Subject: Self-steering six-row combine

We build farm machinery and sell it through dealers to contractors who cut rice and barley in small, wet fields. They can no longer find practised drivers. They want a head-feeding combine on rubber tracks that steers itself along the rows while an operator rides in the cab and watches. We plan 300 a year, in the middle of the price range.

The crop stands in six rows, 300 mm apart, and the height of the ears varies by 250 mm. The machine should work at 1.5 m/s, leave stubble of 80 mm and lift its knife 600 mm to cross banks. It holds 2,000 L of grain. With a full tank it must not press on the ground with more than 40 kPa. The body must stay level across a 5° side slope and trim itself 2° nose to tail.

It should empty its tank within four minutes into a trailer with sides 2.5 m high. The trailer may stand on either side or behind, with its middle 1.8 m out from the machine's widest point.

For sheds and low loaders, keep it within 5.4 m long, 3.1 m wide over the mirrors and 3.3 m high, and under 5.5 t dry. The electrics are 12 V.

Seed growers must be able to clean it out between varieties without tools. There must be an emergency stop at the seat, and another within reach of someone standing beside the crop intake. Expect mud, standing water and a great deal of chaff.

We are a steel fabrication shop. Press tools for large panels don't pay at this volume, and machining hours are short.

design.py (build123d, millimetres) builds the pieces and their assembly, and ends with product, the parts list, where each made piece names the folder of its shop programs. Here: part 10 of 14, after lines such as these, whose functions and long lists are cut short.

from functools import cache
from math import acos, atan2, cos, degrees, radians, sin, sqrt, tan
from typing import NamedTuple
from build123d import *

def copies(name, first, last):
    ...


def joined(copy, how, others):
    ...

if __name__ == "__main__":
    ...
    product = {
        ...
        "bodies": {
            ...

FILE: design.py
            "left roller 5": ["Roller shaft-5", *copies("Bearing inner ring", 9, 10), *copies("Road wheel", 9, 10), *copies("Flange nut M20", 9, 10)],
            "left roller 6": ["Roller shaft-6", *copies("Bearing inner ring", 11, 12), *copies("Road wheel", 11, 12), *copies("Flange nut M20", 11, 12)],
            "left roller 7": ["Roller shaft-7", *copies("Bearing inner ring", 13, 14), *copies("Road wheel", 13, 14), *copies("Flange nut M20", 13, 14)],
            "left roller 8": ["Roller shaft-8", *copies("Bearing inner ring", 15, 16), *copies("Road wheel", 15, 16), *copies("Flange nut M20", 15, 16)],
            "left roller 9": ["Roller shaft-9", *copies("Bearing inner ring", 17, 18), *copies("Road wheel", 17, 18), *copies("Flange nut M20", 17, 18)],
            "right roller 1": ["Roller shaft-10", *copies("Bearing inner ring", 19, 20), *copies("Road wheel", 19, 20), *copies("Flange nut M20", 19, 20)],
            "right roller 2": ["Roller shaft-11", *copies("Bearing inner ring", 21, 22), *copies("Road wheel", 21, 22), *copies("Flange nut M20", 21, 22)],
            "right roller 3": ["Roller shaft-12", *copies("Bearing inner ring", 23, 24), *copies("Road wheel", 23, 24), *copies("Flange nut M20", 23, 24)],
            "right roller 4": ["Roller shaft-13", *copies("Bearing inner ring", 25, 26), *copies("Road wheel", 25, 26), *copies("Flange nut M20", 25, 26)],
            "right roller 5": ["Roller shaft-14", *copies("Bearing inner ring", 27, 28), *copies("Road wheel", 27, 28), *copies("Flange nut M20", 27, 28)],
            "right roller 6": ["Roller shaft-15", *copies("Bearing inner ring", 29, 30), *copies("Road wheel", 29, 30), *copies("Flange nut M20", 29, 30)],
            "right roller 7": ["Roller shaft-16", *copies("Bearing inner ring", 31, 32), *copies("Road wheel", 31, 32), *copies("Flange nut M20", 31, 32)],
            "right roller 8": ["Roller shaft-17", *copies("Bearing inner ring", 33, 34), *copies("Road wheel", 33, 34), *copies("Flange nut M20", 33, 34)],
            "right roller 9": ["Roller shaft-18", *copies("Bearing inner ring", 35, 36), *copies("Road wheel", 35, 36), *copies("Flange nut M20", 35, 36)],
            "left idler": ["Idler-1", *copies("Bearing outer ring", 37, 38)],
            "right idler": ["Idler-2", *copies("Bearing outer ring", 39, 40)],
            "left lift barrel": ["Levelling ram barrel-1"],
            "right lift barrel": ["Levelling ram barrel-2"],
            "left pitch barrel": ["Levelling ram barrel-3"],
            "right pitch barrel": ["Levelling ram barrel-4"],
            "left lift rod": ["Lift ram rod-1"],
            "right lift rod": ["Lift ram rod-2"],
            "left pitch rod": ["Pitch ram rod-1"],
            "right pitch rod": ["Pitch ram rod-2"],
            "left sprocket": ["Drive axle-1", "Sprocket-1", *copies("Bolt M12x45", 6, 11)],
            "right sprocket": ["Drive axle-2", "Sprocket-2", *copies("Bolt M12x45", 12, 17)],
            "pump": ["Pump shaft-1", "Pump pulley-1", "Set screw M8x12-2"],
            "crankshaft": ["Flywheel-1", "Engine pulley-1", *copies("Bolt M12x45", 26, 31)],
            "engine fan": ["Engine fan-1"],
            "travel belt roller": ["Belt roller-1"],
            "thresher belt roller": ["Belt roller-2"],
            "grain screw": ["Riser gearbox socket-1", "Cross core-1", *copies("Cross flighting", 1, 4), "Long stub-1", "Long stub-3", "Flange bearing ring-3", "Middle pulley-1", "Set screw M8x12-8"],
            "tailings screw": ["Riser gearbox socket-2", "Cross core-2", *copies("Cross flighting", 5, 8), "Long stub-2", "Long stub-4", "Flange bearing ring-4", "Middle pulley-2", "Set screw M8x12-9"],
            "grain lift": ["Riser gearbox socket-3", "Tank core-1", *copies("Cross flighting", 9, 15), *copies("Flat lug", 5, 6), "Long stub-6", "Long stub-8", "Flange bearing ring-13"],
            "tailings lift": ["Riser gearbox socket-4", "Cross core-3", *copies("Cross flighting", 16, 20), *copies("Flat lug", 7, 8), "Long stub-5", "Long stub-7", "Flange bearing ring-14", *copies("Chopper spacer", 12, 14)],
            "fan": ["Cross shaft-1", *copies("Fan spider", 1, 2), *copies("Fan blade", 1, 4), "Flange bearing ring-2", "Flange bearing ring-8", "Middle pulley-4", "Set screw M8x12-11"],
            "chopper": ["Cross shaft-2", *copies("Chopper spacer", 1, 9), *copies("Chopper disc", 1, 8), "Flange bearing ring-6", "Flange bearing ring-10", "Sieve pulley-2", "Set screw M8x12-13"],
            "sieve": [*copies("Sieve side", 1, 2), *copies("Sieve strap", 1, 2), *copies("Sieve bearing outer ring", 1, 2), *copies("Grain pan", 1, 3), "Chaffer-1", "Grain screen-1", *copies("Tine guide", 10, 13), *copies("Chain guide", 13, 18), *copies("Pin", 2, 3), *copies("Screw M6x16", 133, 134), "Case post-36"],
            "sieve shaft": [*copies("Sieve bearing inner ring", 1, 2), *copies("Eccentric", 1, 2), "Cross shaft-3", "Flange bearing ring-5", "Flange bearing ring-9", "Sieve pulley-1", *copies("Set screw M8x12", 5, 6), "Set screw M8x12-12"],
            "countershaft": ["Countershaft-1", "Flange bearing ring-1", "Flange bearing ring-7", "Small pulley-1", "Middle pulley-3", "Wide pulley-1", "Clutch pulley-1", "Set screw M8x12-3", "Set screw M8x12-7", "Set screw M8x12-10", "Flange bearing ring-15"],
            "drum": ["Drum shell-1", "Drum end-1", *copies("Tooth bar", 1, 6), *copies("Drum tooth", 1, 36), "Drum gearbox output-1", "Drum shaft-1", *copies("Drum hub", 1, 2), "Flange bearing ring-11", *copies("Set screw M8x12", 22, 23), *copies("Rivet nut M8", 11, 40), *copies("Bolt M8x25", 51, 80), "Drum cone-1"],
            "drum input": ["Drum gearbox input-1", "Wide pulley-2", "Set screw M8x12-4"],
            "feed chain": ["Work motor shaft-1", "Short stub-1", "Chain sprocket-1"],
            "feed roller": ["Chain roller-1"],
            "drum belt roller": ["Belt roller-3"],
            "chopper belt roller": ["Tensioner roller-1"],
            "cleaner belt roller": ["Tensioner roller-2"],
            "chopper belt idler": ["Belt idler-1"],
            "cleaner belt idler": ["Belt idler-2"],
            "lid": ["Lid-1", *copies("Lid hinge leaf", 1, 2), *copies("Case post", 21, 22), "Lid cover-1", *copies("Lid catch", 1, 2), *copies("Beacon", 1, 2), "Thin nut M16-16", "Stop button-2", "Ear sensor-1", "Lock nut M12-3", *copies("Weld nut M8", 31, 34), *copies("Weld nut M8", 44, 45), *copies("Bolt M8x16", 5, 8), "Lid baffle-1", "Rubber lip-1", *copies("Weld nut M6", 25, 31), *copies("Wide washer M6", 46, 52), *copies("Screw M6x16", 124, 130), "Lid handle-1"],
            "header": ["Toe beam-1", "Spine-1", "Pivot tube-1", *copies("Crank hub", 3, 5), *copies("Ram ear", 3, 4), "Left header side-1", "Right header side-1", *copies("Divider arm", 1, 7), *copies("Divider shoe", 1, 7), "Ledger-1", "Top beam-1", *copies("Case back", 1, 6), *copies("Case post", 1, 16), *copies("Lamp rail", 1, 4), *copies("Screen post", 2, 7), "Conveyor deck-1", "Deck bracket-1", "Roof rail-1", *copies("Deck stay", 1, 2), "Knife bracket-1", *copies("Shield post", 2, 7), "Left mirror arm-1", "Rail socket-1", "Guide rail-1", "Rail stay-1", "Idler post-4", "Bolt M10x20-1", *copies("Bolt M10x20", 15, 20), "Bolt M10x20-22", "Set screw M8x12-1", *copies("Set screw M8x12", 25, 26), *copies("Crank bush", 3, 5), *copies("Lead seal", 1, 3), *copies("Tube plug", 2, 8), *copies("Header gearbox", 1, 6), "Star gearbox-1", "Knife gearbox-1", *copies("Bolt M8x25", 5, 6), *copies("Bolt M8x25", 81, 86), *copies("Bolt M8x25", 89, 102), *copies("Bolt M8x25", 130, 131), "Work motor-2", "Work motor-6", "Work motor-8", "Header chain-1", *copies("Pickup chain", 1, 6), *copies("Tine", 1, 66), *copies("Tine", 78, 92), *copies("Push nut", 1, 66), *copies("Push nut", 78, 92), "Conveyor chain-2", *copies("Star post", 1, 5), *copies("Star bush", 1, 5), *copies("Bolt M12x45", 1, 5), *copies("Chain guide", 7, 9), *copies("Pinch post", 1, 2), *copies("Bolt M8x16", 9, 24), "Depth post-1", "Depth base-1", "Ram stud-1", "Wide washer M16-10", "Wide washer M16-13", "Thin nut M16-9", "Thin nut M16-12", *copies("Knife guide", 1, 4), "Pickup cover-1", "Mirrored pickup cover-1", "Pickup cover-2", "Mirrored pickup cover-2", "Pickup cover-3", "Mirrored pickup cover-3", *copies("Stalk rail", 1, 3), *copies("Outer divider", 1, 2), *copies("Inner divider", 1, 5), "Left cheek-1", "Right cheek-1", *copies("Lamp bezel", 1, 2), *copies("Headlamp", 1, 4), "Header hood-1", "Mirror-1", "Clevis pin-10", "Indicator-2", *copies("Lock nut M8", 3, 8), "Inclinometer-2", *copies("Screw M6x16", 20, 40), *copies("Screw M6x16", 98, 99), *copies("Screw M6x16", 104, 111), *copies("Rivet nut M8", 41, 54), *copies("Wide washer M6", 1, 9), *copies("Cross rod", 1, 2), *copies("Stripper", 1, 2), "Corner rod-1", "Wire socket-1", *copies("Pinch shoe", 1, 2), *copies("Pinch leaf", 1, 2), "Butt guide-1", "Cross ear plate-1", *copies("Tine guide", 1, 6), *copies("Tine guide", 8, 9), *copies("Fork shank", 5, 6), "Cross ear chain-1", "Bolt M10x35-21", "Bolt M10x35-24", "Wide washer M10-10", *copies("Roller stud", 2, 7), "Roller stud-9", *copies("Roller stud", 11, 12), *copies("Dust seal 50", 5, 10), *copies("Grease nipple", 7, 9), *copies("Rivet nut M8", 68, 73), *copies("Bolt M8x25", 134, 139), *copies("Flat lug", 18, 19), *copies("Ground feeler", 1, 2), *copies("Screw M6x16", 135, 138), "Lock nut M8-11"],
            "depth arm": ["Conveyor chain-1", "Conveyor deck-2", "Roof rail-2", *copies("Chain guide", 10, 12), "Depth pin-1", "Depth lever-1", "Pinch hoop-1", "Door stile-1", "Large keeper-9", "Bolt M16x45-2", "Ram stud-2", "Wide washer M16-11", "Thin nut M16-10", "Work motor-5", "Work motor-7", *copies("Bolt M8x25", 3, 4), *copies("Bolt M8x25", 128, 129), *copies("Lock nut M8", 1, 2), "Depth rod-1", *copies("Pinch shoe", 3, 4), *copies("Pinch leaf", 3, 4), *copies("Flat lug", 10, 11), *copies("Screw M6x16", 112, 119), "Depth neck-1", "Ear stay-1", "Ear plate-1", "Pickup chain-7", "Tine guide-7", *copies("Tine", 67, 77), *copies("Push nut", 67, 77), "Roller stud-8", "Roller stud-10", "Bolt M10x35-23", "Bolt M10x20-21"],
            "top shaft": [*copies("Header gearbox sleeve", 1, 6), "Chain sprocket-10", "Top shaft-1", *copies("Set screw M8x12", 14, 19)],
            "pickup 1": ["Header gearbox output-1", "Chain sprocket-2"],
            "pickup 2": ["Header gearbox output-2", "Chain sprocket-3"],
            "pickup 3": ["Header gearbox output-3", "Chain sprocket-4"],
            "pickup 4": ["Header gearbox output-4", "Chain sprocket-5"],
            "pickup 5": ["Header gearbox output-5", "Chain sprocket-6"],
            "pickup 6": ["Header gearbox output-6", "Chain sprocket-7"],
            "ear chain": ["Chain sprocket-8", "Work motor shaft-7", "Short stub-5"],
            "low shaft": [*copies("Header gearbox sleeve", 7, 8), "Chain sprocket-9", "Countershaft-2", "Work motor shaft-2", *copies("Set screw M8x12", 20, 21)],
            "star 6": ["Star gearbox output-1", "Star wheel-1", "Wide washer M16-9", "Bolt M16x45-1"],
            "knife crank": ["Header gearbox output-7", "Knife crank-1", "Cam follower-3", "Set screw M8x12-24"],
            "pickup 1 roller": ["Chain roller-2"],
            "pickup 2 roller": ["Chain roller-3"],
            "pickup 3 roller": ["Chain roller-4"],
            "pickup 4 roller": ["Chain roller-5"],
            "pickup 5 roller": ["Chain roller-6"],
            "pickup 6 roller": ["Chain roller-7"],
            "ear roller": ["Chain roller-8"],
            "depth roller": ["Chain roller-10"],
            "cross roller": ["Chain roller-11"],
            "jockey": ["Chain roller-12"],
            "star 1": ["Star wheel-2"],
            "star 2": ["Star wheel-3"],
            "star 3": ["Star wheel-4"],
            "star 4": ["Star wheel-5"],
            "star 5": ["Star wheel-6"],
            "depth barrel": ["Depth actuator-1"],
            "depth rod": ["Depth actuator rod-1"],
            "knife": ["Knife-1", "Knife yoke-1", *copies("Bolt M8x25", 87, 88), *copies("Lock nut M8", 9, 10)],
            "header barrel": ["Header ram barrel-1"],
            "header rod": ["Header ram rod-1"],
            "door": ["Door frame-1", "Lower door pane-1", "Upper door pane-1", *copies("Screw M6x16", 1, 8), *copies("Screw M6x16", 41, 42), "Door handle-1", "Door latch-1", *copies("Door hinge leaf", 1, 2), *copies("Bolt M8x25", 107, 110), *copies("Door stile", 2, 4), "Lower door hoop-1", *copies("Rivet nut M8", 64, 67)],
            "tank screw": ["Tank core-2", "Tank flighting-1", *copies("Long stub", 9, 10), "Work motor shaft-3", "Riser gearbox socket-5"],
            "straw chain": ["Work motor shaft-4", "Short stub-2", "Chain sprocket-11"],
            "straw roller": ["Chain roller-13"],
            "depth chain": ["Work motor shaft-5", "Short stub-3", "Chain sprocket-12"],
            "cross chain": ["Work motor shaft-6", "Short stub-4", "Chain sprocket-13"],
            "boom": ["Tube flange-2", "Elbow gearbox-3", "Slewing ring top-2", "Ram stud-4", "Boom-1", "Boom arm-2", "Boom collar-1", "Spout back-1", "Spout-1", *copies("Screw hanger", 1, 2), *copies("Bolt M8x25", 7, 8), *copies("Bolt M8x25", 119, 120), "Spout lid-1", "Flange bearing-12", *copies("Curtain", 1, 2), "Camera-1", "Wide washer M16-15", "Thin nut M16-14", *copies("Bolt M10x20", 37, 40), "Bolt M8x16-27", "Bolt M8x16-30", *copies("Weld nut M8", 41, 43), *copies("Weld nut M6", 7, 14), *copies("Screw M6x16", 47, 54), *copies("Wide washer M6", 14, 17), "Work lamp-3", "Weld nut M10-13"],
            "turret": ["Elbow gearbox-2", "Slewing ring-2", "Slewing ring top-1", "Ring gear-1", "Neck-1", "Boom arm-1", "Lift flange-1", "Ram stud-3", "Wide washer M16-14", "Thin nut M16-13", *copies("Bolt M10x35", 9, 16), "Bolt M8x16-26", "Bolt M8x16-29"],
            "column screw": ["Riser gearbox socket-6", "Riser gearbox socket-8", "Tank core-3", *copies("Boom flighting", 1, 11), *copies("Long stub", 11, 12)],
            "link": ["Riser gearbox socket-7", "Riser gearbox socket-9", "Long stub-13", *copies("Chopper spacer", 10, 11), "Boom flighting-12"],
            "boom screw": ["Riser gearbox socket-10", "Boom core-1", *copies("Boom flighting", 13, 39), *copies("Long stub", 14, 15), "Flange bearing ring-12"],
            "slew pinion": ["Slew motor shaft-1", "Slew pinion-1", "Bolt M10x20-41", "Wide washer M10-7"],
            "boom barrel": ["Boom ram barrel-1"],
            "boom rod": ["Boom ram rod-1"],
            "air screen": ["Screen motor hub-1", *copies("Screw M6x16", 13, 14), "Screen mesh-1"],
            "lid knob 1": ["Lid catch-3"],
            "lid knob 2": ["Lid catch-4"],
            "cross ear roller": ["Chain roller-9"],
            "cross ear chain": ["Work motor shaft-8", "Short stub-6", "Chain sprocket-14"],
            "screen door": ["Screen baffle-1", *copies("Side post", 7, 10), *copies("Weld nut M6", 1, 2), "Screen motor-1", "Screen door-1", "Screen arm-1", "Chaff blower-1", *copies("Screw M6x16", 9, 12), *copies("Screw M6x16", 80, 83), *copies("Wide washer M6", 36, 39), *copies("Door hinge leaf", 3, 4)],
            "screen knob": ["Lid catch-25"],
            "louvre clamp": ["Bolt M8x16-57"],
            "louvre link": ["Louvre link-1"],
            "louvre 1": ["Louvre-1", *copies("Pin", 4, 6)],
            "louvre 2": ["Louvre-2", *copies("Pin", 7, 9)],
            "louvre 3": ["Louvre-3", *copies("Pin", 10, 12)],
            "louvre 4": ["Louvre-4", *copies("Pin", 13, 15)],
            "louvre 5": ["Louvre-5", *copies("Pin", 16, 18)],
            "louvre 6": ["Louvre-6", *copies("Pin", 19, 21)],
            "louvre 7": ["Louvre-7", *copies("Pin", 22, 24)],
            "louvre 8": ["Louvre-8", *copies("Pin", 25, 27)],
            "louvre 9": ["Louvre-9", *copies("Pin", 28, 30)],
            "louvre 10": ["Louvre-10", *copies("Pin", 31, 33)],
            "louvre 11": ["Louvre-11", *copies("Pin", 34, 36)],
            "louvre 12": ["Louvre-12", *copies("Pin", 37, 39)],
            "left fork": ["Fork shank-1", "Idler axle-1", "Flat lug-1", "Flat lug-3", *copies("Fork cheek", 1, 2), *copies("Flange nut M20", 37, 38), *copies("Bearing inner ring", 37, 38), *copies("Idler spacer", 1, 2)],
            "right fork": ["Fork shank-2", "Idler axle-2", "Flat lug-2", "Flat lug-4", *copies("Fork cheek", 3, 4), *copies("Flange nut M20", 39, 40), *copies("Bearing inner ring", 39, 40), *copies("Idler spacer", 3, 4)],
        },
        "joins": [
            *joined("Cross member-1", "weld", [*copies("Main rail", 1, 2), "Left rail-1"]),
            *joined("Cross member-2", "weld", [*copies("Main rail", 1, 2), "Left rail-1", "Tank tray-1"]),
            *joined("Cross member-3", "weld", [*copies("Main rail", 1, 2), "Left rail-1"]),
            *joined("Cross member-4", "weld", [*copies("Main rail", 1, 2), "Left rail-1", "Tank tray-1"]),
            *joined("Nose plate-1", "weld", [*copies("Main rail", 1, 2)]),
            *joined("Crank hanger-1", "weld", ["Main rail-1", "Crank shaft-1"]),

            *joined("Crank hanger-3", "weld", ["Main rail-1", "Front crank shaft-1"]),
            *joined("Ram gusset-1", "weld", ["Main rail-1"]),
            *joined("Tail member-1", "weld", [*copies("Main rail", 1, 2)]),
            *joined("Crank hanger-2", "weld", ["Main rail-2", "Crank shaft-1"]),
            *joined("Crank hanger-4", "weld", ["Main rail-2", "Front crank shaft-1"]),
            *joined("Ram gusset-2", "weld", ["Main rail-2"]),
            *joined("Engine bearer-1", "weld", ["Main rail-2", "Cross member-1", "Cross member-3"]),
            *joined("Right rail-1", "weld", [*copies("Cross member", 1, 3), "Equipment tray-1", "Cross member-4", "Tail member-1", "Flat lug-13", "Flat lug-15"]),
            *joined("Engine bearer-2", "weld", ["Cross member-1", "Cross member-3"]),
            *joined("Engine bearer-3", "weld", ["Cross member-1", "Cross member-3"]),
            *joined("Engine bearer-4", "weld", ["Cross member-1", "Cross member-3"]),
            *joined("Engine bearer-5", "weld", ["Cross member-1", "Cross member-3"]),
            *joined("Room post-1", "weld", ["Cross member-1", "Room rail-1"]),
            *joined("Tensioner plate-1", "weld", ["Cross member-1"]),
            *joined("Header post-1", "weld", ["Cross member-1", "Engine bearer-5"]),
            *joined("Header post-2", "weld", ["Cross member-1", "Engine bearer-3"]),
            *joined("Room post-5", "weld", ["Cross member-1", "Equipment tray-1"]),
            *joined("Ram lug-1", "weld", ["Cross member-2", "Ram gusset-1"]),
            *joined("Ram lug-2", "weld", ["Cross member-2", "Ram gusset-1"]),
            *joined("Ram lug-3", "weld", ["Cross member-2", "Ram gusset-2"]),
            *joined("Ram lug-4", "weld", ["Cross member-2", "Ram gusset-2"]),
            *joined("Screen post-8", "weld", ["Tank tray-1"]),
            *joined("Screen post-9", "weld", ["Tank tray-1"]),
            *joined("Screen post-10", "weld", ["Tank tray-1"]),
            *joined("Screen post-11", "weld", ["Tank tray-1"]),
            *joined("Weld nut M8-46", "weld", ["Tank tray-1"]),
            *joined("Weld nut M8-47", "weld", ["Tank tray-1"]),
            *joined("Weld nut M8-48", "weld", ["Tank tray-1"]),
            *joined("Weld nut M8-49", "weld", ["Tank tray-1"]),
            *joined("Room post-3", "weld", ["Cross member-3", "Room rail-1"]),
            *joined("Room post-2", "weld", ["Right rail-1", "Room rail-2"]),
            *joined("Room post-4", "weld", ["Right rail-1", "Room rail-2"]),
            *joined("Fork shank-4", "weld", ["Right rail-1", "Cab beam-1"]),
            *joined("Side post-19", "weld", ["Equipment tray-1"]),
            *joined("Side post-20", "weld", ["Equipment tray-1"]),
            *joined("Weld nut M8-50", "weld", ["Equipment tray-1"]),
            *joined("Weld nut M8-51", "weld", ["Equipment tray-1"]),
            *joined("Weld nut M10-7", "weld", ["Equipment tray-1"]),
            *joined("Weld nut M10-8", "weld", ["Equipment tray-1"]),
            *joined("Weld nut M6-15", "weld", ["Equipment tray-1"]),
            *joined("Weld nut M6-16", "weld", ["Equipment tray-1"]),
            *joined("Weld nut M6-17", "weld", ["Equipment tray-1"]),
            *joined("Weld nut M6-18", "weld", ["Equipment tray-1"]),
            *joined("Weld nut M6-19", "weld", ["Equipment tray-1"]),
            *joined("Weld nut M6-20", "weld", ["Equipment tray-1"]),
            *joined("Weld nut M6-21", "weld", ["Equipment tray-1"]),
            *joined("Weld nut M6-22", "weld", ["Equipment tray-1"]),
            *joined("Crank web-1", "weld", [*copies("Front crank plate", 1, 2)]),
            *joined("Crank web-2", "weld", [*copies("Front crank plate", 1, 2)]),
            *joined("Long hub-1", "weld", [*copies("Front crank plate", 1, 2)]),
            *joined("Long hub-2", "weld", [*copies("Front crank plate", 1, 2)]),
            *joined("Crank web-3", "weld", [*copies("Front crank plate", 3, 4)]),
            *joined("Crank web-4", "weld", [*copies("Front crank plate", 3, 4)]),
            *joined("Long hub-3", "weld", [*copies("Front crank plate", 3, 4)]),
            *joined("Long hub-4", "weld", [*copies("Front crank plate", 3, 4)]),
            *joined("Crank hub-1", "weld", [*copies("Rear crank plate", 1, 2)]),
            *joined("Crank hub-2", "weld", [*copies("Rear crank plate", 3, 4)]),
            *joined("Long bush-1", "press", ["Long hub-1"]),
            *joined("Long bush-2", "press", ["Long hub-2"]),
            *joined("Long bush-3", "press", ["Long hub-3"]),
            *joined("Long bush-4", "press", ["Long hub-4"]),
            *joined("Crank bush-1", "press", ["Crank hub-1"]),
            *joined("Crank bush-2", "press", ["Crank hub-2"]),
            *joined("Roller plate-1", "weld", ["Track beam-1"]),
            *joined("Roller plate-2", "weld", ["Track beam-1"]),
            *joined("Beam strap-1", "weld", ["Track beam-1"]),
            *joined("Beam strap-2", "weld", ["Track beam-1"]),
            *joined("Track guide-1", "weld", ["Track beam-1", *copies("Roller boss", 3, 7)]),
            *joined("Roller plate-3", "weld", ["Track beam-2"]),
            *joined("Roller plate-4", "weld", ["Track beam-2"]),
            *joined("Beam strap-3", "weld", ["Track beam-2"]),
            *joined("Beam strap-4", "weld", ["Track beam-2"]),
            *joined("Track guide-2", "weld", ["Track beam-2", *copies("Roller boss", 12, 16)]),
            *joined("Roller boss-1", "weld", [*copies("Roller plate", 1, 2)]),
            *joined("Roller boss-2", "weld", [*copies("Roller plate", 1, 2)]),
            *joined("Roller boss-3", "weld", [*copies("Roller plate", 1, 2)]),
            *joined("Roller boss-4", "weld", [*copies("Roller plate", 1, 2)]),
            *joined("Roller boss-5", "weld", [*copies("Roller plate", 1, 2)]),
            *joined("Roller boss-6", "weld", [*copies("Roller plate", 1, 2)]),
            *joined("Roller boss-7", "weld", [*copies("Roller plate", 1, 2)]),
            *joined("Roller boss-8", "weld", [*copies("Roller plate", 1, 2)]),
            *joined("Roller boss-9", "weld", [*copies("Roller plate", 1, 2)]),
            *joined("Front stub-1", "weld", [*copies("Roller plate", 1, 2)]),
            *joined("Track stub-1", "weld", ["Roller plate-2"]),
            *joined("Roller boss-10", "weld", [*copies("Roller plate", 3, 4)]),
            *joined("Roller boss-11", "weld", [*copies("Roller plate", 3, 4)]),
            *joined("Roller boss-12", "weld", [*copies("Roller plate", 3, 4)]),
            *joined("Roller boss-13", "weld", [*copies("Roller plate", 3, 4)]),
            *joined("Roller boss-14", "weld", [*copies("Roller plate", 3, 4)]),
            *joined("Roller boss-15", "weld", [*copies("Roller plate", 3, 4)]),
            *joined("Roller boss-16", "weld", [*copies("Roller plate", 3, 4)]),
            *joined("Roller boss-17", "weld", [*copies("Roller plate", 3, 4)]),
            *joined("Roller boss-18", "weld", [*copies("Roller plate", 3, 4)]),
            *joined("Front stub-2", "weld", [*copies("Roller plate", 3, 4)]),
            *joined("Track stub-2", "weld", ["Roller plate-3"]),
            *joined("Bearing outer ring-1", "press", ["Roller boss-1"]),
            *joined("Bearing outer ring-2", "press", ["Roller boss-1"]),
            *joined("Mud seal-1", "press", ["Roller boss-1"]),
            *joined("Mud seal-2", "press", ["Roller boss-1"]),
            *joined("Bearing outer ring-3", "press", ["Roller boss-2"]),
            *joined("Bearing outer ring-4", "press", ["Roller boss-2"]),
            *joined("Mud seal-3", "press", ["Roller boss-2"]),
            *joined("Mud seal-4", "press", ["Roller boss-2"]),
            *joined("Bearing outer ring-5", "press", ["Roller boss-3"]),
            *joined("Bearing outer ring-6", "press", ["Roller boss-3"]),
            *joined("Mud seal-5", "press", ["Roller boss-3"]),
            *joined("Mud seal-6", "press", ["Roller boss-3"]),
            *joined("Bearing outer ring-7", "press", ["Roller boss-4"]),
            *joined("Bearing outer ring-8", "press", ["Roller boss-4"]),
            *joined("Mud seal-7", "press", ["Roller boss-4"]),
            *joined("Mud seal-8", "press", ["Roller boss-4"]),
            *joined("Bearing outer ring-9", "press", ["Roller boss-5"]),
            *joined("Bearing outer ring-10", "press", ["Roller boss-5"]),
            *joined("Mud seal-9", "press", ["Roller boss-5"]),
            *joined("Mud seal-10", "press", ["Roller boss-5"]),
            *joined("Bearing outer ring-11", "press", ["Roller boss-6"]),
            *joined("Bearing outer ring-12", "press", ["Roller boss-6"]),
            *joined("Mud seal-11", "press", ["Roller boss-6"]),
            *joined("Mud seal-12", "press", ["Roller boss-6"]),
            *joined("Bearing outer ring-13", "press", ["Roller boss-7"]),
            *joined("Bearing outer ring-14", "press", ["Roller boss-7"]),
            *joined("Mud seal-13", "press", ["Roller boss-7"]),
            *joined("Mud seal-14", "press", ["Roller boss-7"]),
            *joined("Bearing outer ring-15", "press", ["Roller boss-8"]),
            *joined("Bearing outer ring-16", "press", ["Roller boss-8"]),
            *joined("Mud seal-15", "press", ["Roller boss-8"]),
            *joined("Mud seal-16", "press", ["Roller boss-8"]),
            *joined("Bearing outer ring-17", "press", ["Roller boss-9"]),
            *joined("Bearing outer ring-18", "press", ["Roller boss-9"]),
            *joined("Mud seal-17", "press", ["Roller boss-9"]),
            *joined("Mud seal-18", "press", ["Roller boss-9"]),
            *joined("Bearing outer ring-19", "press", ["Roller boss-10"]),
            *joined("Bearing outer ring-20", "press", ["Roller boss-10"]),
            *joined("Mud seal-19", "press", ["Roller boss-10"]),
            *joined("Mud seal-20", "press", ["Roller boss-10"]),
            *joined("Bearing outer ring-21", "press", ["Roller boss-11"]),
            *joined("Bearing outer ring-22", "press", ["Roller boss-11"]),
            *joined("Mud seal-21", "press", ["Roller boss-11"]),
            *joined("Mud seal-22", "press", ["Roller boss-11"]),
            *joined("Bearing outer ring-23", "press", ["Roller boss-12"]),
            *joined("Bearing outer ring-24", "press", ["Roller boss-12"]),
            *joined("Mud seal-23", "press", ["Roller boss-12"]),
            *joined("Mud seal-24", "press", ["Roller boss-12"]),
            *joined("Bearing outer ring-25", "press", ["Roller boss-13"]),
            *joined("Bearing outer ring-26", "press", ["Roller boss-13"]),
            *joined("Mud seal-25", "press", ["Roller boss-13"]),
            *joined("Mud seal-26", "press", ["Roller boss-13"]),
            *joined("Bearing outer ring-27", "press", ["Roller boss-14"]),
            *joined("Bearing outer ring-28", "press", ["Roller boss-14"]),
            *joined("Mud seal-27", "press", ["Roller boss-14"]),
            *joined("Mud seal-28", "press", ["Roller boss-14"]),
            *joined("Bearing outer ring-29", "press", ["Roller boss-15"]),
            *joined("Bearing outer ring-30", "press", ["Roller boss-15"]),
            *joined("Mud seal-29", "press", ["Roller boss-15"]),
            *joined("Mud seal-30", "press", ["Roller boss-15"]),
            *joined("Bearing outer ring-31", "press", ["Roller boss-16"]),
            *joined("Bearing outer ring-32", "press", ["Roller boss-16"]),
            *joined("Mud seal-31", "press", ["Roller boss-16"]),
            *joined("Mud seal-32", "press", ["Roller boss-16"]),
            *joined("Bearing outer ring-33", "press", ["Roller boss-17"]),
            *joined("Bearing outer ring-34", "press", ["Roller boss-17"]),
            *joined("Mud seal-33", "press", ["Roller boss-17"]),
            *joined("Mud seal-34", "press", ["Roller boss-17"]),
            *joined("Bearing outer ring-35", "press", ["Roller boss-18"]),
            *joined("Bearing outer ring-36", "press", ["Roller boss-18"]),
            *joined("Mud seal-35", "press", ["Roller boss-18"]),
            *joined("Mud seal-36", "press", ["Roller boss-18"]),
            *joined("Bearing inner ring-1", "press", ["Roller shaft-1"]),
            *joined("Bearing inner ring-2", "press", ["Roller shaft-1"]),
            *joined("Bearing inner ring-3", "press", ["Roller shaft-2"]),
            *joined("Bearing inner ring-4", "press", ["Roller shaft-2"]),
            *joined("Bearing inner ring-5", "press", ["Roller shaft-3"]),
            *joined("Bearing inner ring-6", "press", ["Roller shaft-3"]),
            *joined("Bearing inner ring-7", "press", ["Roller shaft-4"]),
            *joined("Bearing inner ring-8", "press", ["Roller shaft-4"]),
            *joined("Bearing inner ring-9", "press", ["Roller shaft-5"]),
            *joined("Bearing inner ring-10", "press", ["Roller shaft-5"]),
            *joined("Bearing inner ring-11", "press", ["Roller shaft-6"]),
            *joined("Bearing inner ring-12", "press", ["Roller shaft-6"]),
            *joined("Bearing inner ring-13", "press", ["Roller shaft-7"]),
            *joined("Bearing inner ring-14", "press", ["Roller shaft-7"]),
            *joined("Bearing inner ring-15", "press", ["Roller shaft-8"]),
            *joined("Bearing inner ring-16", "press", ["Roller shaft-8"]),
            *joined("Bearing inner ring-17", "press", ["Roller shaft-9"]),
            *joined("Bearing inner ring-18", "press", ["Roller shaft-9"]),
            *joined("Bearing inner ring-19", "press", ["Roller shaft-10"]),
            *joined("Bearing inner ring-20", "press", ["Roller shaft-10"]),
            *joined("Bearing inner ring-21", "press", ["Roller shaft-11"]),
            *joined("Bearing inner ring-22", "press", ["Roller shaft-11"]),
            *joined("Bearing inner ring-23", "press", ["Roller shaft-12"]),
            *joined("Bearing inner ring-24", "press", ["Roller shaft-12"]),
            *joined("Bearing inner ring-25", "press", ["Roller shaft-13"]),
            *joined("Bearing inner ring-26", "press", ["Roller shaft-13"]),
            *joined("Bearing inner ring-27", "press", ["Roller shaft-14"]),
            *joined("Bearing inner ring-28", "press", ["Roller shaft-14"]),
            *joined("Bearing inner ring-29", "press", ["Roller shaft-15"]),
            *joined("Bearing inner ring-30", "press", ["Roller shaft-15"]),
            *joined("Bearing inner ring-31", "press", ["Roller shaft-16"]),
            *joined("Bearing inner ring-32", "press", ["Roller shaft-16"]),
            *joined("Bearing inner ring-33", "press", ["Roller shaft-17"]),
            *joined("Bearing inner ring-34", "press", ["Roller shaft-17"]),
            *joined("Bearing inner ring-35", "press", ["Roller shaft-18"]),
            *joined("Bearing inner ring-36", "press", ["Roller shaft-18"]),
            *joined("Fork cheek-1", "weld", ["Fork shank-1", "Flat lug-3"]),
            *joined("Fork cheek-2", "weld", ["Fork shank-1", "Flat lug-3"]),
            *joined("Flat lug-1", "weld", ["Fork shank-1", *copies("Fork cheek", 1, 2)]),
            *joined("Fork cheek-3", "weld", ["Fork shank-2", "Flat lug-4"]),
            *joined("Fork cheek-4", "weld", ["Fork shank-2", "Flat lug-4"]),
            *joined("Flat lug-2", "weld", ["Fork shank-2", *copies("Fork cheek", 3, 4)]),
            *joined("Bearing outer ring-37", "press", ["Idler-1"]),
            *joined("Bearing outer ring-38", "press", ["Idler-1"]),
            *joined("Bearing outer ring-39", "press", ["Idler-2"]),
            *joined("Bearing outer ring-40", "press", ["Idler-2"]),
            *joined("Bearing inner ring-37", "press", ["Idler axle-1"]),
            *joined("Bearing inner ring-38", "press", ["Idler axle-1"]),
            *joined("Bearing inner ring-39", "press", ["Idler axle-2"]),
            *joined("Bearing inner ring-40", "press", ["Idler axle-2"]),
            *joined("Ram ear-1", "weld", ["Engine bearer-4"]),
            *joined("Ram ear-2", "weld", ["Engine bearer-4"]),
            *joined("Air cleaner-1", "clamp", ["Intake stack-1", "Engine-1"]),
            *joined("Precleaner-1", "clamp", ["Intake stack-1"]),
            *joined("Front wall-1", "weld", ["Right wall-1"]),
            *joined("Rear wall-1", "weld", ["Right wall-1"]),
            *joined("Tie bar-1", "weld", ["Right wall-1", "Front wall-1"]),
            *joined("Tie bar-2", "weld", ["Right wall-1", "Front wall-1"]),
            *joined("Tie bar-3", "weld", ["Right wall-1"]),
            *joined("Tie bar-4", "weld", ["Right wall-1", "Rear wall-1"]),
            *joined("Shield post-1", "weld", ["Right wall-1"]),
            *joined("Screw trough-1", "weld", ["Right wall-1"]),
            *joined("Screw trough-2", "weld", ["Right wall-1"]),
            *joined("Riser foot-1", "weld", ["Right wall-1", "Grain riser-1", *copies("Door lug", 1, 2)]),
            *joined("Riser foot-2", "weld", ["Right wall-1", "Tailings riser-1", *copies("Door lug", 3, 4)]),
            *joined("Cradle post-1", "weld", ["Right wall-1"]),
            *joined("Weld nut M8-13", "weld", ["Right wall-1"]),
            *joined("Weld nut M8-14", "weld", ["Right wall-1"]),
            *joined("Weld nut M8-15", "weld", ["Right wall-1"]),
            *joined("Weld nut M8-16", "weld", ["Right wall-1"]),
            *joined("Weld nut M8-17", "weld", ["Right wall-1"]),
            *joined("Weld nut M8-18", "weld", ["Right wall-1"]),
            *joined("Weld nut M8-19", "weld", ["Right wall-1"]),
            *joined("Weld nut M8-20", "weld", ["Right wall-1"]),
            *joined("Weld nut M8-27", "weld", ["Right wall-1"]),
            *joined("Weld nut M8-28", "weld", ["Right wall-1"]),
            *joined("Weld nut M8-29", "weld", ["Right wall-1"]),
            *joined("Weld nut M8-30", "weld", ["Right wall-1"]),
            *joined("Return spout-1", "weld", ["Right wall-1", "Return chute-1"]),
            *joined("Belt arm pad-1", "weld", ["Right wall-1"]),
            *joined("Belt arm pad-2", "weld", ["Right wall-1"]),
            *joined("Leaf seat-1", "weld", ["Front wall-1"]),
            *joined("Weld nut M8-25", "weld", ["Front wall-1"]),
            *joined("Ear table-1", "weld", ["Front wall-1"]),
            *joined("Leaf seat-2", "weld", ["Rear wall-1"]),
            *joined("Weld nut M8-21", "weld", ["Rear wall-1"]),
            *joined("Weld nut M8-22", "weld", ["Rear wall-1"]),
            *joined("Weld nut M8-26", "weld", ["Rear wall-1"]),
            *joined("Straw stay-1", "weld", ["Rear wall-1"]),
            *joined("Return floor-1", "weld", ["Tailings riser-1"]),
            *joined("Weld nut M6-3", "weld", ["Return floor-1"]),
            *joined("Weld nut M6-4", "weld", ["Return floor-1"]),
            *joined("Weld nut M6-5", "weld", ["Return floor-1"]),
            *joined("Weld nut M6-6", "weld", ["Return floor-1"]),
            *joined("Return chute-1", "weld", ["Return floor-1"]),
            *joined("Cradle-1", "weld", ["Cradle post-1"]),
            *joined("Tube plug-1", "press", ["Cradle-1"]),
            *joined("Cross core-1", "weld", ["Cross flighting-2"]),
            *joined("Long stub-1", "weld", ["Cross core-1"]),
            *joined("Long stub-3", "weld", ["Cross core-1"]),
            *joined("Cross flighting-1", "weld", ["Cross core-1"]),
            *joined("Cross flighting-3", "weld", ["Cross core-1"]),
            *joined("Cross flighting-4", "weld", ["Cross core-1"]),
            *joined("Cross core-2", "weld", ["Cross flighting-6"]),
            *joined("Long stub-2", "weld", ["Cross core-2"]),
            *joined("Long stub-4", "weld", ["Cross core-2"]),
            *joined("Cross flighting-5", "weld", ["Cross core-2"]),
            *joined("Cross flighting-7", "weld", ["Cross core-2"]),
            *joined("Cross flighting-8", "weld", ["Cross core-2"]),
            *joined("Riser gearbox socket-1", "press", ["Long stub-3"]),
            *joined("Riser gearbox socket-2", "press", ["Long stub-4"]),
            *joined("Tank core-1", "weld", ["Cross flighting-12"]),
            *joined("Long stub-6", "weld", ["Tank core-1"]),
            *joined("Long stub-8", "weld", ["Tank core-1"]),
            *joined("Cross flighting-9", "weld", ["Tank core-1"]),
            *joined("Cross flighting-10", "weld", ["Tank core-1"]),
            *joined("Cross flighting-11", "weld", ["Tank core-1"]),
            *joined("Cross flighting-13", "weld", ["Tank core-1"]),
            *joined("Cross flighting-14", "weld", ["Tank core-1"]),
            *joined("Cross flighting-15", "weld", ["Tank core-1"]),
            *joined("Flat lug-5", "weld", ["Tank core-1"]),
            *joined("Flat lug-6", "weld", ["Tank core-1"]),
            *joined("Cross core-3", "weld", ["Cross flighting-17", *copies("Chopper spacer", 12, 13)]),
            *joined("Long stub-5", "weld", ["Cross core-3", *copies("Chopper spacer", 13, 14)]),
            *joined("Long stub-7", "weld", ["Cross core-3", "Chopper spacer-12"]),
            *joined("Cross flighting-16", "weld", ["Cross core-3"]),
            *joined("Cross flighting-18", "weld", ["Cross core-3"]),
            *joined("Cross flighting-19", "weld", ["Cross core-3"]),
            *joined("Cross flighting-20", "weld", ["Cross core-3"]),
            *joined("Riser gearbox socket-3", "press", ["Long stub-6"]),
            *joined("Riser gearbox socket-4", "press", ["Long stub-7"]),
            *joined("Fan spider-1", "weld", ["Cross shaft-1", *copies("Fan blade", 1, 4)]),
            *joined("Fan spider-2", "weld", ["Cross shaft-1", *copies("Fan blade", 1, 4)]),
            *joined("Sieve strap-1", "weld", ["Sieve side-1"]),
            *joined("Grain screen-1", "weld", [*copies("Sieve side", 1, 2)]),
            *joined("Grain pan-1", "weld", [*copies("Sieve side", 1, 2)]),
            *joined("Grain pan-3", "weld", [*copies("Sieve side", 1, 2)]),
            *joined("Chain guide-13", "weld", ["Sieve side-1"]),
            *joined("Chain guide-14", "weld", ["Sieve side-1"]),
            *joined("Chain guide-15", "weld", ["Sieve side-1"]),
            *joined("Pin-2", "weld", ["Sieve side-1"]),
            *joined("Sieve side-1", "weld", ["Grain pan-2"]),
            *joined("Sieve side-2", "weld", ["Grain pan-2"]),
            *joined("Sieve strap-2", "weld", ["Sieve side-2"]),
            *joined("Chain guide-16", "weld", ["Sieve side-2"]),
            *joined("Chain guide-17", "weld", ["Sieve side-2"]),
            *joined("Chain guide-18", "weld", ["Sieve side-2"]),
            *joined("Pin-3", "weld", ["Sieve side-2"]),
            *joined("Drum end-1", "weld", ["Drum shell-1"]),
            *joined("Drum hub-2", "weld", ["Drum end-1"]),
            *joined("Drum gearbox output-1", "press", ["Drum shaft-1"]),
            *joined("Flange bearing ring-11", "press", ["Drum shaft-1"]),
            *joined("Shield post-16", "weld", ["Left wall-1"]),
            *joined("Shield post-17", "weld", ["Left wall-1"]),
            *joined("Shield post-18", "weld", ["Left wall-1"]),
            *joined("Shield post-19", "weld", ["Left wall-1"]),
            *joined("Shield post-20", "weld", ["Left wall-1"]),
            *joined("Shield post-21", "weld", ["Left wall-1"]),
            *joined("Shield post-22", "weld", ["Left wall-1"]),
            *joined("Weld nut M8-1", "weld", ["Left wall-1"]),
            *joined("Weld nut M8-2", "weld", ["Left wall-1"]),
            *joined("Weld nut M8-3", "weld", ["Left wall-1"]),
            *joined("Weld nut M8-4", "weld", ["Left wall-1"]),
            *joined("Weld nut M8-5", "weld", ["Left wall-1"]),
            *joined("Weld nut M8-6", "weld", ["Left wall-1"]),
            *joined("Weld nut M8-7", "weld", ["Left wall-1"]),
            *joined("Weld nut M8-8", "weld", ["Left wall-1"]),
            *joined("Weld nut M8-9", "weld", ["Left wall-1"]),
            *joined("Weld nut M8-10", "weld", ["Left wall-1"]),
            *joined("Weld nut M8-11", "weld", ["Left wall-1"]),
            *joined("Weld nut M8-12", "weld", ["Left wall-1"]),
            *joined("Weld nut M8-23", "weld", ["Left wall-1"]),
            *joined("Weld nut M8-24", "weld", ["Left wall-1"]),
            *joined("Weld nut M10-11", "weld", ["Left wall-1"]),
            *joined("Weld nut M10-12", "weld", ["Left wall-1"]),
            *joined("Side post-1", "weld", ["Left wall-1"]),
            *joined("Side post-2", "weld", ["Left wall-1"]),
            *joined("Side post-3", "weld", ["Left wall-1"]),
            *joined("Side post-4", "weld", ["Left wall-1"]),
            *joined("Side post-5", "weld", ["Left wall-1"]),
            *joined("Side post-6", "weld", ["Left wall-1"]),
            *joined("Idler post-1", "weld", ["Left wall-1"]),
            *joined("Idler post-2", "weld", ["Left wall-1", "Idler post-3"]),
            *joined("Flange bearing ring-1", "press", ["Countershaft-1"]),
            *joined("Flange bearing ring-7", "press", ["Countershaft-1"]),
            *joined("Flange bearing ring-2", "press", ["Cross shaft-1"]),
            *joined("Flange bearing ring-8", "press", ["Cross shaft-1"]),
            *joined("Flange bearing ring-3", "press", ["Long stub-1"]),
            *joined("Flange bearing ring-4", "press", ["Long stub-2"]),
            *joined("Flange bearing ring-5", "press", ["Cross shaft-3"]),
            *joined("Flange bearing ring-9", "press", ["Cross shaft-3"]),
            *joined("Flange bearing ring-6", "press", ["Cross shaft-2"]),
            *joined("Flange bearing ring-10", "press", ["Cross shaft-2"]),
            *joined("Short stub-1", "press", ["Work motor shaft-1", "Chain sprocket-1"]),
            *joined("Countershaft-1", "press", ["Clutch pulley-1"]),
            *joined("Case post-21", "weld", ["Lid-1"]),
            *joined("Case post-22", "weld", ["Lid-1"]),
            *joined("Weld nut M8-31", "weld", ["Lid-1"]),
            *joined("Weld nut M8-32", "weld", ["Lid-1"]),
            *joined("Weld nut M8-33", "weld", ["Lid-1"]),
            *joined("Weld nut M8-34", "weld", ["Lid-1"]),
            *joined("Spine-1", "weld", ["Toe beam-1"]),
            *joined("Left header side-1", "weld", ["Toe beam-1", "Top beam-1", "Screen post-3", "Wire socket-1"]),
            *joined("Right header side-1", "weld", ["Toe beam-1", "Screen post-2", "Screen post-4"]),
            *joined("Divider arm-1", "weld", ["Toe beam-1"]),
            *joined("Divider arm-2", "weld", ["Toe beam-1"]),
            *joined("Divider arm-3", "weld", ["Toe beam-1"]),
            *joined("Divider arm-4", "weld", ["Toe beam-1"]),
            *joined("Divider arm-5", "weld", ["Toe beam-1"]),
            *joined("Divider arm-6", "weld", ["Toe beam-1"]),
            *joined("Divider arm-7", "weld", ["Toe beam-1"]),
            *joined("Knife bracket-1", "weld", ["Toe beam-1"]),
            *joined("Deck stay-1", "weld", ["Toe beam-1"]),
            *joined("Deck stay-2", "weld", ["Toe beam-1"]),
            *joined("Depth post-1", "weld", ["Toe beam-1"]),
            *joined("Pivot tube-1", "weld", ["Spine-1"]),
            *joined("Ram ear-3", "weld", ["Spine-1"]),
            *joined("Ram ear-4", "weld", ["Spine-1"]),
            *joined("Crank hub-3", "weld", ["Pivot tube-1"]),
            *joined("Crank hub-4", "weld", ["Pivot tube-1"]),
            *joined("Screen post-5", "weld", ["Left header side-1"]),
            *joined("Screen post-6", "weld", ["Left header side-1"]),
            *joined("Shield post-2", "weld", ["Left header side-1"]),
            *joined("Shield post-3", "weld", ["Left header side-1"]),
            *joined("Shield post-4", "weld", ["Left header side-1"]),
            *joined("Lamp rail-3", "weld", ["Left header side-1"]),
            *joined("Left mirror arm-1", "weld", ["Left header side-1"]),
            *joined("Screen post-7", "weld", ["Right header side-1"]),
            *joined("Shield post-5", "weld", ["Right header side-1"]),
            *joined("Shield post-6", "weld", ["Right header side-1"]),
            *joined("Shield post-7", "weld", ["Right header side-1"]),
            *joined("Lamp rail-4", "weld", ["Right header side-1"]),
            *joined("Deck bracket-1", "weld", ["Right header side-1"]),
            *joined("Divider shoe-1", "weld", ["Divider arm-1"]),
            *joined("Rail socket-1", "weld", ["Divider arm-1"]),
            *joined("Divider shoe-2", "weld", ["Divider arm-2"]),
            *joined("Divider shoe-3", "weld", ["Divider arm-3"]),
            *joined("Pinch post-1", "weld", ["Divider arm-3", "Stripper-1"]),
            *joined("Divider shoe-4", "weld", ["Divider arm-4"]),
            *joined("Divider shoe-5", "weld", ["Divider arm-5"]),
            *joined("Pinch post-2", "weld", ["Divider arm-5", "Stripper-2"]),
            *joined("Divider shoe-6", "weld", ["Divider arm-6"]),
            *joined("Divider shoe-7", "weld", ["Divider arm-7"]),
            *joined("Case back-1", "weld", ["Top beam-1", "Screen post-3"]),
            *joined("Case back-2", "weld", ["Top beam-1"]),
            *joined("Case back-3", "weld", ["Top beam-1"]),
            *joined("Case back-4", "weld", ["Top beam-1"]),
            *joined("Case back-5", "weld", ["Top beam-1"]),
            *joined("Case back-6", "weld", ["Top beam-1", "Screen post-4"]),
            *joined("Tine guide-1", "weld", ["Case back-1"]),
            *joined("Case post-1", "weld", ["Case back-1"]),
            *joined("Case post-2", "weld", ["Case back-1"]),
            *joined("Star post-1", "weld", ["Case back-1"]),
            *joined("Tine guide-2", "weld", ["Case back-2"]),
            *joined("Case post-3", "weld", ["Case back-2"]),
            *joined("Case post-4", "weld", ["Case back-2"]),
            *joined("Lamp rail-1", "weld", [*copies("Case back", 2, 3)]),
            *joined("Star post-2", "weld", ["Case back-2"]),
            *joined("Tine guide-3", "weld", ["Case back-3"]),
            *joined("Case post-5", "weld", ["Case back-3"]),
            *joined("Case post-6", "weld", ["Case back-3"]),
            *joined("Star post-3", "weld", ["Case back-3"]),
            *joined("Tine guide-4", "weld", ["Case back-4"]),
            *joined("Case post-7", "weld", ["Case back-4"]),
            *joined("Case post-8", "weld", ["Case back-4"]),
            *joined("Lamp rail-2", "weld", [*copies("Case back", 4, 5)]),
            *joined("Star post-4", "weld", ["Case back-4"]),
            *joined("Tine guide-5", "weld", ["Case back-5"]),
            *joined("Case post-9", "weld", ["Case back-5"]),
            *joined("Case post-10", "weld", ["Case back-5"]),
            *joined("Star post-5", "weld", ["Case back-5"]),
            *joined("Tine guide-6", "weld", ["Case back-6"]),
            *joined("Case post-11", "weld", ["Case back-6"]),
            *joined("Case post-12", "weld", ["Case back-6"]),
            *joined("Tine guide-7", "weld", ["Ear plate-1"]),
            *joined("Case post-13", "weld", ["Lamp rail-3"]),
            *joined("Case post-14", "weld", ["Lamp rail-3"]),
            *joined("Case post-15", "weld", ["Lamp rail-4"]),
            *joined("Case post-16", "weld", ["Lamp rail-4"]),
            *joined("Crank bush-3", "press", ["Crank hub-3"]),
            *joined("Crank bush-4", "press", ["Crank hub-4"]),
            *joined("Lead seal-1", "press", ["Left header side-1"]),
            *joined("Lead seal-3", "press", ["Left header side-1"]),
            *joined("Lead seal-2", "press", ["Right header side-1"]),
            *joined("Tube plug-2", "press", ["Divider arm-1"]),
            *joined("Tube plug-3", "press", ["Divider arm-2"]),
            *joined("Tube plug-4", "press", ["Divider arm-3"]),
            *joined("Tube plug-5", "press", ["Divider arm-4"]),
            *joined("Tube plug-6", "press", ["Divider arm-5"]),
            *joined("Tube plug-7", "press", ["Divider arm-6"]),
            *joined("Tube plug-8", "press", ["Divider arm-7"]),
            *joined("Chain sprocket-10", "press", ["Top shaft-1"]),
            *joined("Chain sprocket-9", "press", ["Countershaft-2"]),
            *joined("Work motor shaft-2", "press", ["Countershaft-2"]),
            *joined("Push nut-1", "press", ["Pickup chain-1"]),
            *joined("Push nut-2", "press", ["Pickup chain-1"]),
            *joined("Push nut-3", "press", ["Pickup chain-1"]),
            *joined("Push nut-4", "press", ["Pickup chain-1"]),
            *joined("Push nut-5", "press", ["Pickup chain-1"]),
            *joined("Push nut-6", "press", ["Pickup chain-1"]),
            *joined("Push nut-7", "press", ["Pickup chain-1"]),
            *joined("Push nut-8", "press", ["Pickup chain-1"]),
            *joined("Push nut-9", "press", ["Pickup chain-1"]),
            *joined("Push nut-10", "press", ["Pickup chain-1"]),
            *joined("Push nut-11", "press", ["Pickup chain-1"]),
            *joined("Push nut-12", "press", ["Pickup chain-2"]),
            *joined("Push nut-13", "press", ["Pickup chain-2"]),
            *joined("Push nut-14", "press", ["Pickup chain-2"]),
            *joined("Push nut-15", "press", ["Pickup chain-2"]),
            *joined("Push nut-16", "press", ["Pickup chain-2"]),
            *joined("Push nut-17", "press", ["Pickup chain-2"]),
            *joined("Push nut-18", "press", ["Pickup chain-2"]),
            *joined("Push nut-19", "press", ["Pickup chain-2"]),
            *joined("Push nut-20", "press", ["Pickup chain-2"]),
            *joined("Push nut-21", "press", ["Pickup chain-2"]),
            *joined("Push nut-22", "press", ["Pickup chain-2"]),
            *joined("Push nut-23", "press", ["Pickup chain-3"]),
            *joined("Push nut-24", "press", ["Pickup chain-3"]),
            *joined("Push nut-25", "press", ["Pickup chain-3"]),
            *joined("Push nut-26", "press", ["Pickup chain-3"]),
            *joined("Push nut-27", "press", ["Pickup chain-3"]),
            *joined("Push nut-28", "press", ["Pickup chain-3"]),
            *joined("Push nut-29", "press", ["Pickup chain-3"]),
            *joined("Push nut-30", "press", ["Pickup chain-3"]),
            *joined("Push nut-31", "press", ["Pickup chain-3"]),
            *joined("Push nut-32", "press", ["Pickup chain-3"]),
            *joined("Push nut-33", "press", ["Pickup chain-3"]),
            *joined("Push nut-34", "press", ["Pickup chain-4"]),
            *joined("Push nut-35", "press", ["Pickup chain-4"]),
            *joined("Push nut-36", "press", ["Pickup chain-4"]),
            *joined("Push nut-37", "press", ["Pickup chain-4"]),
            *joined("Push nut-38", "press", ["Pickup chain-4"]),
            *joined("Push nut-39", "press", ["Pickup chain-4"]),
            *joined("Push nut-40", "press", ["Pickup chain-4"]),
            *joined("Push nut-41", "press", ["Pickup chain-4"]),
            *joined("Push nut-42", "press", ["Pickup chain-4"]),
            *joined("Push nut-43", "press", ["Pickup chain-4"]),
            *joined("Push nut-44", "press", ["Pickup chain-4"]),
            *joined("Push nut-45", "press", ["Pickup chain-5"]),
            *joined("Push nut-46", "press", ["Pickup chain-5"]),
            *joined("Push nut-47", "press", ["Pickup chain-5"]),
            *joined("Push nut-48", "press", ["Pickup chain-5"]),
            *joined("Push nut-49", "press", ["Pickup chain-5"]),
            *joined("Push nut-50", "press", ["Pickup chain-5"]),
            *joined("Push nut-51", "press", ["Pickup chain-5"]),
            *joined("Push nut-52", "press", ["Pickup chain-5"]),
            *joined("Push nut-53", "press", ["Pickup chain-5"]),
            *joined("Push nut-54", "press", ["Pickup chain-5"]),
            *joined("Push nut-55", "press", ["Pickup chain-5"]),
            *joined("Push nut-56", "press", ["Pickup chain-6"]),
            *joined("Push nut-57", "press", ["Pickup chain-6"]),
            *joined("Push nut-58", "press", ["Pickup chain-6"]),
            *joined("Push nut-59", "press", ["Pickup chain-6"]),
            *joined("Push nut-60", "press", ["Pickup chain-6"]),
            *joined("Push nut-61", "press", ["Pickup chain-6"]),
            *joined("Push nut-62", "press", ["Pickup chain-6"]),
            *joined("Push nut-63", "press", ["Pickup chain-6"]),
            *joined("Push nut-64", "press", ["Pickup chain-6"]),
            *joined("Push nut-65", "press", ["Pickup chain-6"]),
            *joined("Push nut-66", "press", ["Pickup chain-6"]),
            *joined("Push nut-67", "press", ["Pickup chain-7"]),
            *joined("Push nut-68", "press", ["Pickup chain-7"]),
            *joined("Push nut-69", "press", ["Pickup chain-7"]),
            *joined("Push nut-70", "press", ["Pickup chain-7"]),
            *joined("Push nut-71", "press", ["Pickup chain-7"]),
            *joined("Push nut-72", "press", ["Pickup chain-7"]),
            *joined("Push nut-73", "press", ["Pickup chain-7"]),
            *joined("Push nut-74", "press", ["Pickup chain-7"]),
            *joined("Push nut-75", "press", ["Pickup chain-7"]),
            *joined("Push nut-76", "press", ["Pickup chain-7"]),
            *joined("Push nut-77", "press", ["Pickup chain-7"]),
            *joined("Stalk rail-1", "weld", ["Pickup cover-1"]),
            *joined("Stalk rail-2", "weld", ["Pickup cover-2"]),
            *joined("Stalk rail-3", "weld", ["Pickup cover-3"]),
            *joined("Left mirror arm-1", "clamp", ["Mirror-1"]),
            *joined("Fork shank-3", "weld", ["Room post-5", "Cab beam-1"]),
            *joined("Low pillar-1", "weld", [*copies("Cab beam", 2, 3), "Low pillar-3", "Heel bar-1", "Cab wall-1"]),
            *joined("Low pillar-2", "weld", [*copies("Cab beam", 2, 3), "Low pillar-4", "Heel bar-2"]),
            *joined("Door post-1", "weld", ["Heel bar-1", "Cab wall-1", "Roof rail-5"]),
            *joined("Seat rail-1", "weld", ["Heel bar-1", "Cab wall-1", "Roof rail-3"]),
            *joined("Low pillar-3", "weld", ["Cab wall-1", "Cab beam-4", "Front pillar-1"]),
            *joined("Front pillar-1", "weld", ["Cab wall-1", "Roof rail-5"]),
            *joined("Heel bar-1", "weld", ["Cab wall-1", "Cab floor-1"]),
            *joined("Roof rail-3", "weld", ["Cab wall-1", "Roof rail-5", "Ram gusset-3"]),
            *joined("Roof rail-5", "weld", ["Cab wall-1", "Cab ceiling-1", "Ram gusset-3"]),
            *joined("Console-1", "weld", ["Cab wall-1", "Cab floor-1", "Dashboard-1"]),
            *joined("Door post-2", "weld", ["Heel bar-2", "Roof rail-6"]),
            *joined("Seat rail-2", "weld", ["Heel bar-2", "Roof rail-4"]),
            *joined("Cab beam-2", "weld", ["Cab floor-1"]),
            *joined("Cab beam-3", "weld", ["Cab floor-1"]),
            *joined("Cab beam-7", "weld", ["Cab floor-1", *copies("Roof rail", 3, 4)]),
            *joined("Heel bar-2", "weld", ["Cab floor-1"]),
            *joined("Dashboard-1", "weld", ["Cab floor-1"]),
            *joined("Low pillar-4", "weld", ["Cab beam-4", "Front pillar-2"]),
            *joined("Cab beam-5", "weld", [*copies("Roof rail", 5, 6), "Cab ceiling-1"]),
            *joined("Cab beam-6", "weld", [*copies("Roof rail", 5, 6), "Cab ceiling-1"]),
            *joined("Shield post-8", "weld", ["Roof rail-5"]),
            *joined("Shield post-10", "weld", ["Roof rail-5"]),
            *joined("Shield post-12", "weld", ["Roof rail-5"]),
            *joined("Shield post-14", "weld", ["Roof rail-5"]),
            *joined("Shield post-15", "weld", ["Roof rail-5"]),
            *joined("Front pillar-2", "weld", ["Roof rail-6"]),
            *joined("Roof rail-4", "weld", ["Roof rail-6", "Ram gusset-4"]),
            *joined("Right mirror arm-1", "weld", ["Roof rail-6"]),
            *joined("Shield post-9", "weld", ["Roof rail-6"]),
            *joined("Shield post-11", "weld", ["Roof rail-6"]),
            *joined("Shield post-13", "weld", ["Roof rail-6"]),
            *joined("Visor bracket-1", "weld", ["Cab beam-5"]),
            *joined("Visor bracket-2", "weld", ["Cab beam-5"]),
            *joined("Roof rail-6", "weld", ["Cab ceiling-1", "Ram gusset-4"]),
            *joined("Weld nut M10-10", "weld", ["Cab ceiling-1"]),
            *joined("Weld nut M6-23", "weld", ["Cab ceiling-1"]),
            *joined("Weld nut M6-24", "weld", ["Cab ceiling-1"]),
            *joined("Pin-1", "weld", ["Front pillar-2"]),
            *joined("Hand rail-1", "weld", ["Front pillar-2"]),
            *joined("Case post-23", "weld", ["Roof rail-4"]),
            *joined("Case post-24", "weld", ["Roof rail-4"]),
            *joined("Weld nut M10-9", "weld", ["Console-1"]),
            *joined("Idler post-5", "weld", ["Visor bracket-1"]),
            *joined("Idler post-6", "weld", ["Visor bracket-2"]),
            *joined("Lead seal-4", "press", ["Cab floor-1"]),
            *joined("Lead seal-5", "press", ["Console-1"]),
            *joined("Front pillar-1", "glue", ["Windscreen-1"]),
            *joined("Front pillar-2", "glue", ["Windscreen-1"]),
            *joined("Left pane-1", "glue", ["Cab wall-1"]),
            *joined("Roof rail-3", "glue", ["Back pane-1"]),
            *joined("Roof rail-4", "glue", ["Back pane-1"]),
            *joined("Quarter pane-1", "glue", ["Roof rail-4"]),
            *joined("Door frame-1", "glue", ["Lower door pane-1", "Upper door pane-1"]),
            *joined("Right mirror arm-1", "clamp", ["Mirror-2"]),
            *joined("Cab step-1", "weld", ["Cab skirt-1"]),
            *joined("Tank front-1", "weld", ["Tank trough-1", "Tank left-1"]),
            *joined("Tank back-1", "weld", ["Tank trough-1", "Tank left-1"]),
            *joined("Shield post-23", "weld", ["Tank trough-1"]),
            *joined("Shield post-24", "weld", ["Tank trough-1"]),
            *joined("Shield post-25", "weld", ["Tank trough-1"]),
            *joined("Shield post-26", "weld", ["Tank trough-1"]),
            *joined("Tank trough-1", "weld", ["Tank left-1", *copies("Flat lug", 16, 17)]),
            *joined("Front hopper-1", "weld", ["Tank left-1"]),
            *joined("Front hopper end-1", "weld", ["Tank left-1", "Front hopper-1"]),
            *joined("Front hopper end-2", "weld", ["Tank left-1", "Front hopper-1"]),
            *joined("Rear hopper end-1", "weld", ["Tank left-1", "Rear hopper-1"]),
            *joined("Rear hopper end-2", "weld", ["Tank left-1", "Rear hopper-1"]),
            *joined("Weld nut M8-35", "weld", ["Tank front-1"]),
            *joined("Weld nut M8-36", "weld", ["Tank front-1"]),
            *joined("Weld nut M8-64", "weld", ["Tank front-1"]),
            *joined("Weld nut M8-65", "weld", ["Tank front-1"]),
            *joined("Cab step-2", "weld", ["Tank back-1"]),
            *joined("Weld nut M10-1", "weld", ["Tank back-1"]),
            *joined("Weld nut M10-2", "weld", ["Tank back-1"]),
            *joined("Weld nut M10-3", "weld", ["Tank back-1"]),
            *joined("Weld nut M10-4", "weld", ["Tank back-1"]),
            *joined("Weld nut M10-5", "weld", ["Tank back-1"]),
            *joined("Weld nut M10-6", "weld", ["Tank back-1"]),
            *joined("Weld nut M8-52", "weld", ["Tank back-1"]),
            *joined("Weld nut M8-53", "weld", ["Tank back-1"]),
            *joined("Weld nut M8-54", "weld", ["Tank back-1"]),
            *joined("Weld nut M8-55", "weld", ["Tank back-1"]),
            *joined("Weld nut M8-37", "weld", ["Front hopper-1"]),
            *joined("Weld nut M8-38", "weld", ["Front hopper-1"]),
            *joined("Tank core-2", "weld", ["Tank flighting-1"]),
            *joined("Long stub-9", "weld", ["Tank core-2"]),
            *joined("Long stub-10", "weld", ["Tank core-2"]),
            *joined("Long stub-9", "press", ["Work motor shaft-3"]),
            *joined("Riser gearbox socket-5", "press", ["Long stub-10"]),
            *joined("Tube flange-1", "weld", ["Outlet-1"]),
            *joined("Tube flange-2", "weld", ["Boom arm-2"]),
            *joined("Outlet-1", "weld", ["Column-1"]),
            *joined("Column stay-1", "weld", ["Column-1"]),
            *joined("Column head-1", "weld", ["Column-1"]),
            *joined("Tank core-3", "weld", ["Boom flighting-6"]),
            *joined("Long stub-11", "weld", ["Tank core-3"]),
            *joined("Long stub-12", "weld", ["Tank core-3"]),
            *joined("Boom flighting-1", "weld", ["Tank core-3"]),
            *joined("Boom flighting-2", "weld", ["Tank core-3"]),
            *joined("Boom flighting-3", "weld", ["Tank core-3"]),
            *joined("Boom flighting-4", "weld", ["Tank core-3"]),
            *joined("Boom flighting-5", "weld", ["Tank core-3"]),
            *joined("Boom flighting-7", "weld", ["Tank core-3"]),
            *joined("Boom flighting-8", "weld", ["Tank core-3"]),
            *joined("Boom flighting-9", "weld", ["Tank core-3"]),
            *joined("Boom flighting-10", "weld", ["Tank core-3"]),
            *joined("Boom flighting-11", "weld", ["Tank core-3"]),
            *joined("Riser gearbox socket-8", "press", ["Long stub-11"]),
            *joined("Riser gearbox socket-6", "press", ["Long stub-12"]),
            *joined("Ring gear-1", "weld", ["Neck-1"]),
            *joined("Boom arm-1", "weld", ["Neck-1", "Lift flange-1"]),
            *joined("Ram stud-3", "weld", ["Lift flange-1"]),
            *joined("Ram stud-4", "weld", ["Boom collar-1"]),
            *joined("Slew pinion-1", "press", ["Slew motor shaft-1"]),
            *joined("Riser gearbox socket-7", "press", ["Long stub-13"]),
            *joined("Riser gearbox socket-9", "press", ["Long stub-13"]),
            *joined("Boom arm-2", "weld", ["Boom-1"]),
            *joined("Boom collar-1", "weld", ["Boom-1"]),
            *joined("Spout back-1", "weld", ["Boom-1", "Spout-1"]),
            *joined("Weld nut M6-7", "weld", ["Spout-1"]),
            *joined("Weld nut M6-8", "weld", ["Spout-1"]),
            *joined("Weld nut M6-13", "weld", ["Spout-1"]),
            *joined("Weld nut M6-14", "weld", ["Spout-1"]),
            *joined("Boom core-1", "weld", ["Boom flighting-26"]),
            *joined("Long stub-14", "weld", ["Boom core-1"]),
            *joined("Long stub-15", "weld", ["Boom core-1"]),
            *joined("Boom flighting-13", "weld", ["Boom core-1"]),
            *joined("Boom flighting-14", "weld", ["Boom core-1"]),
            *joined("Boom flighting-15", "weld", ["Boom core-1"]),
            *joined("Boom flighting-16", "weld", ["Boom core-1"]),
            *joined("Boom flighting-17", "weld", ["Boom core-1"]),
            *joined("Boom flighting-18", "weld", ["Boom core-1"]),
            *joined("Boom flighting-19", "weld", ["Boom core-1"]),
            *joined("Boom flighting-20", "weld", ["Boom core-1"]),
            *joined("Boom flighting-21", "weld", ["Boom core-1"]),
            *joined("Boom flighting-22", "weld", ["Boom core-1"]),
            *joined("Boom flighting-23", "weld", ["Boom core-1"]),
            *joined("Boom flighting-24", "weld", ["Boom core-1"]),
            *joined("Boom flighting-25", "weld", ["Boom core-1"]),
            *joined("Boom flighting-27", "weld", ["Boom core-1"]),
            *joined("Boom flighting-28", "weld", ["Boom core-1"]),
            *joined("Boom flighting-29", "weld", ["Boom core-1"]),
            *joined("Boom flighting-30", "weld", ["Boom core-1"]),
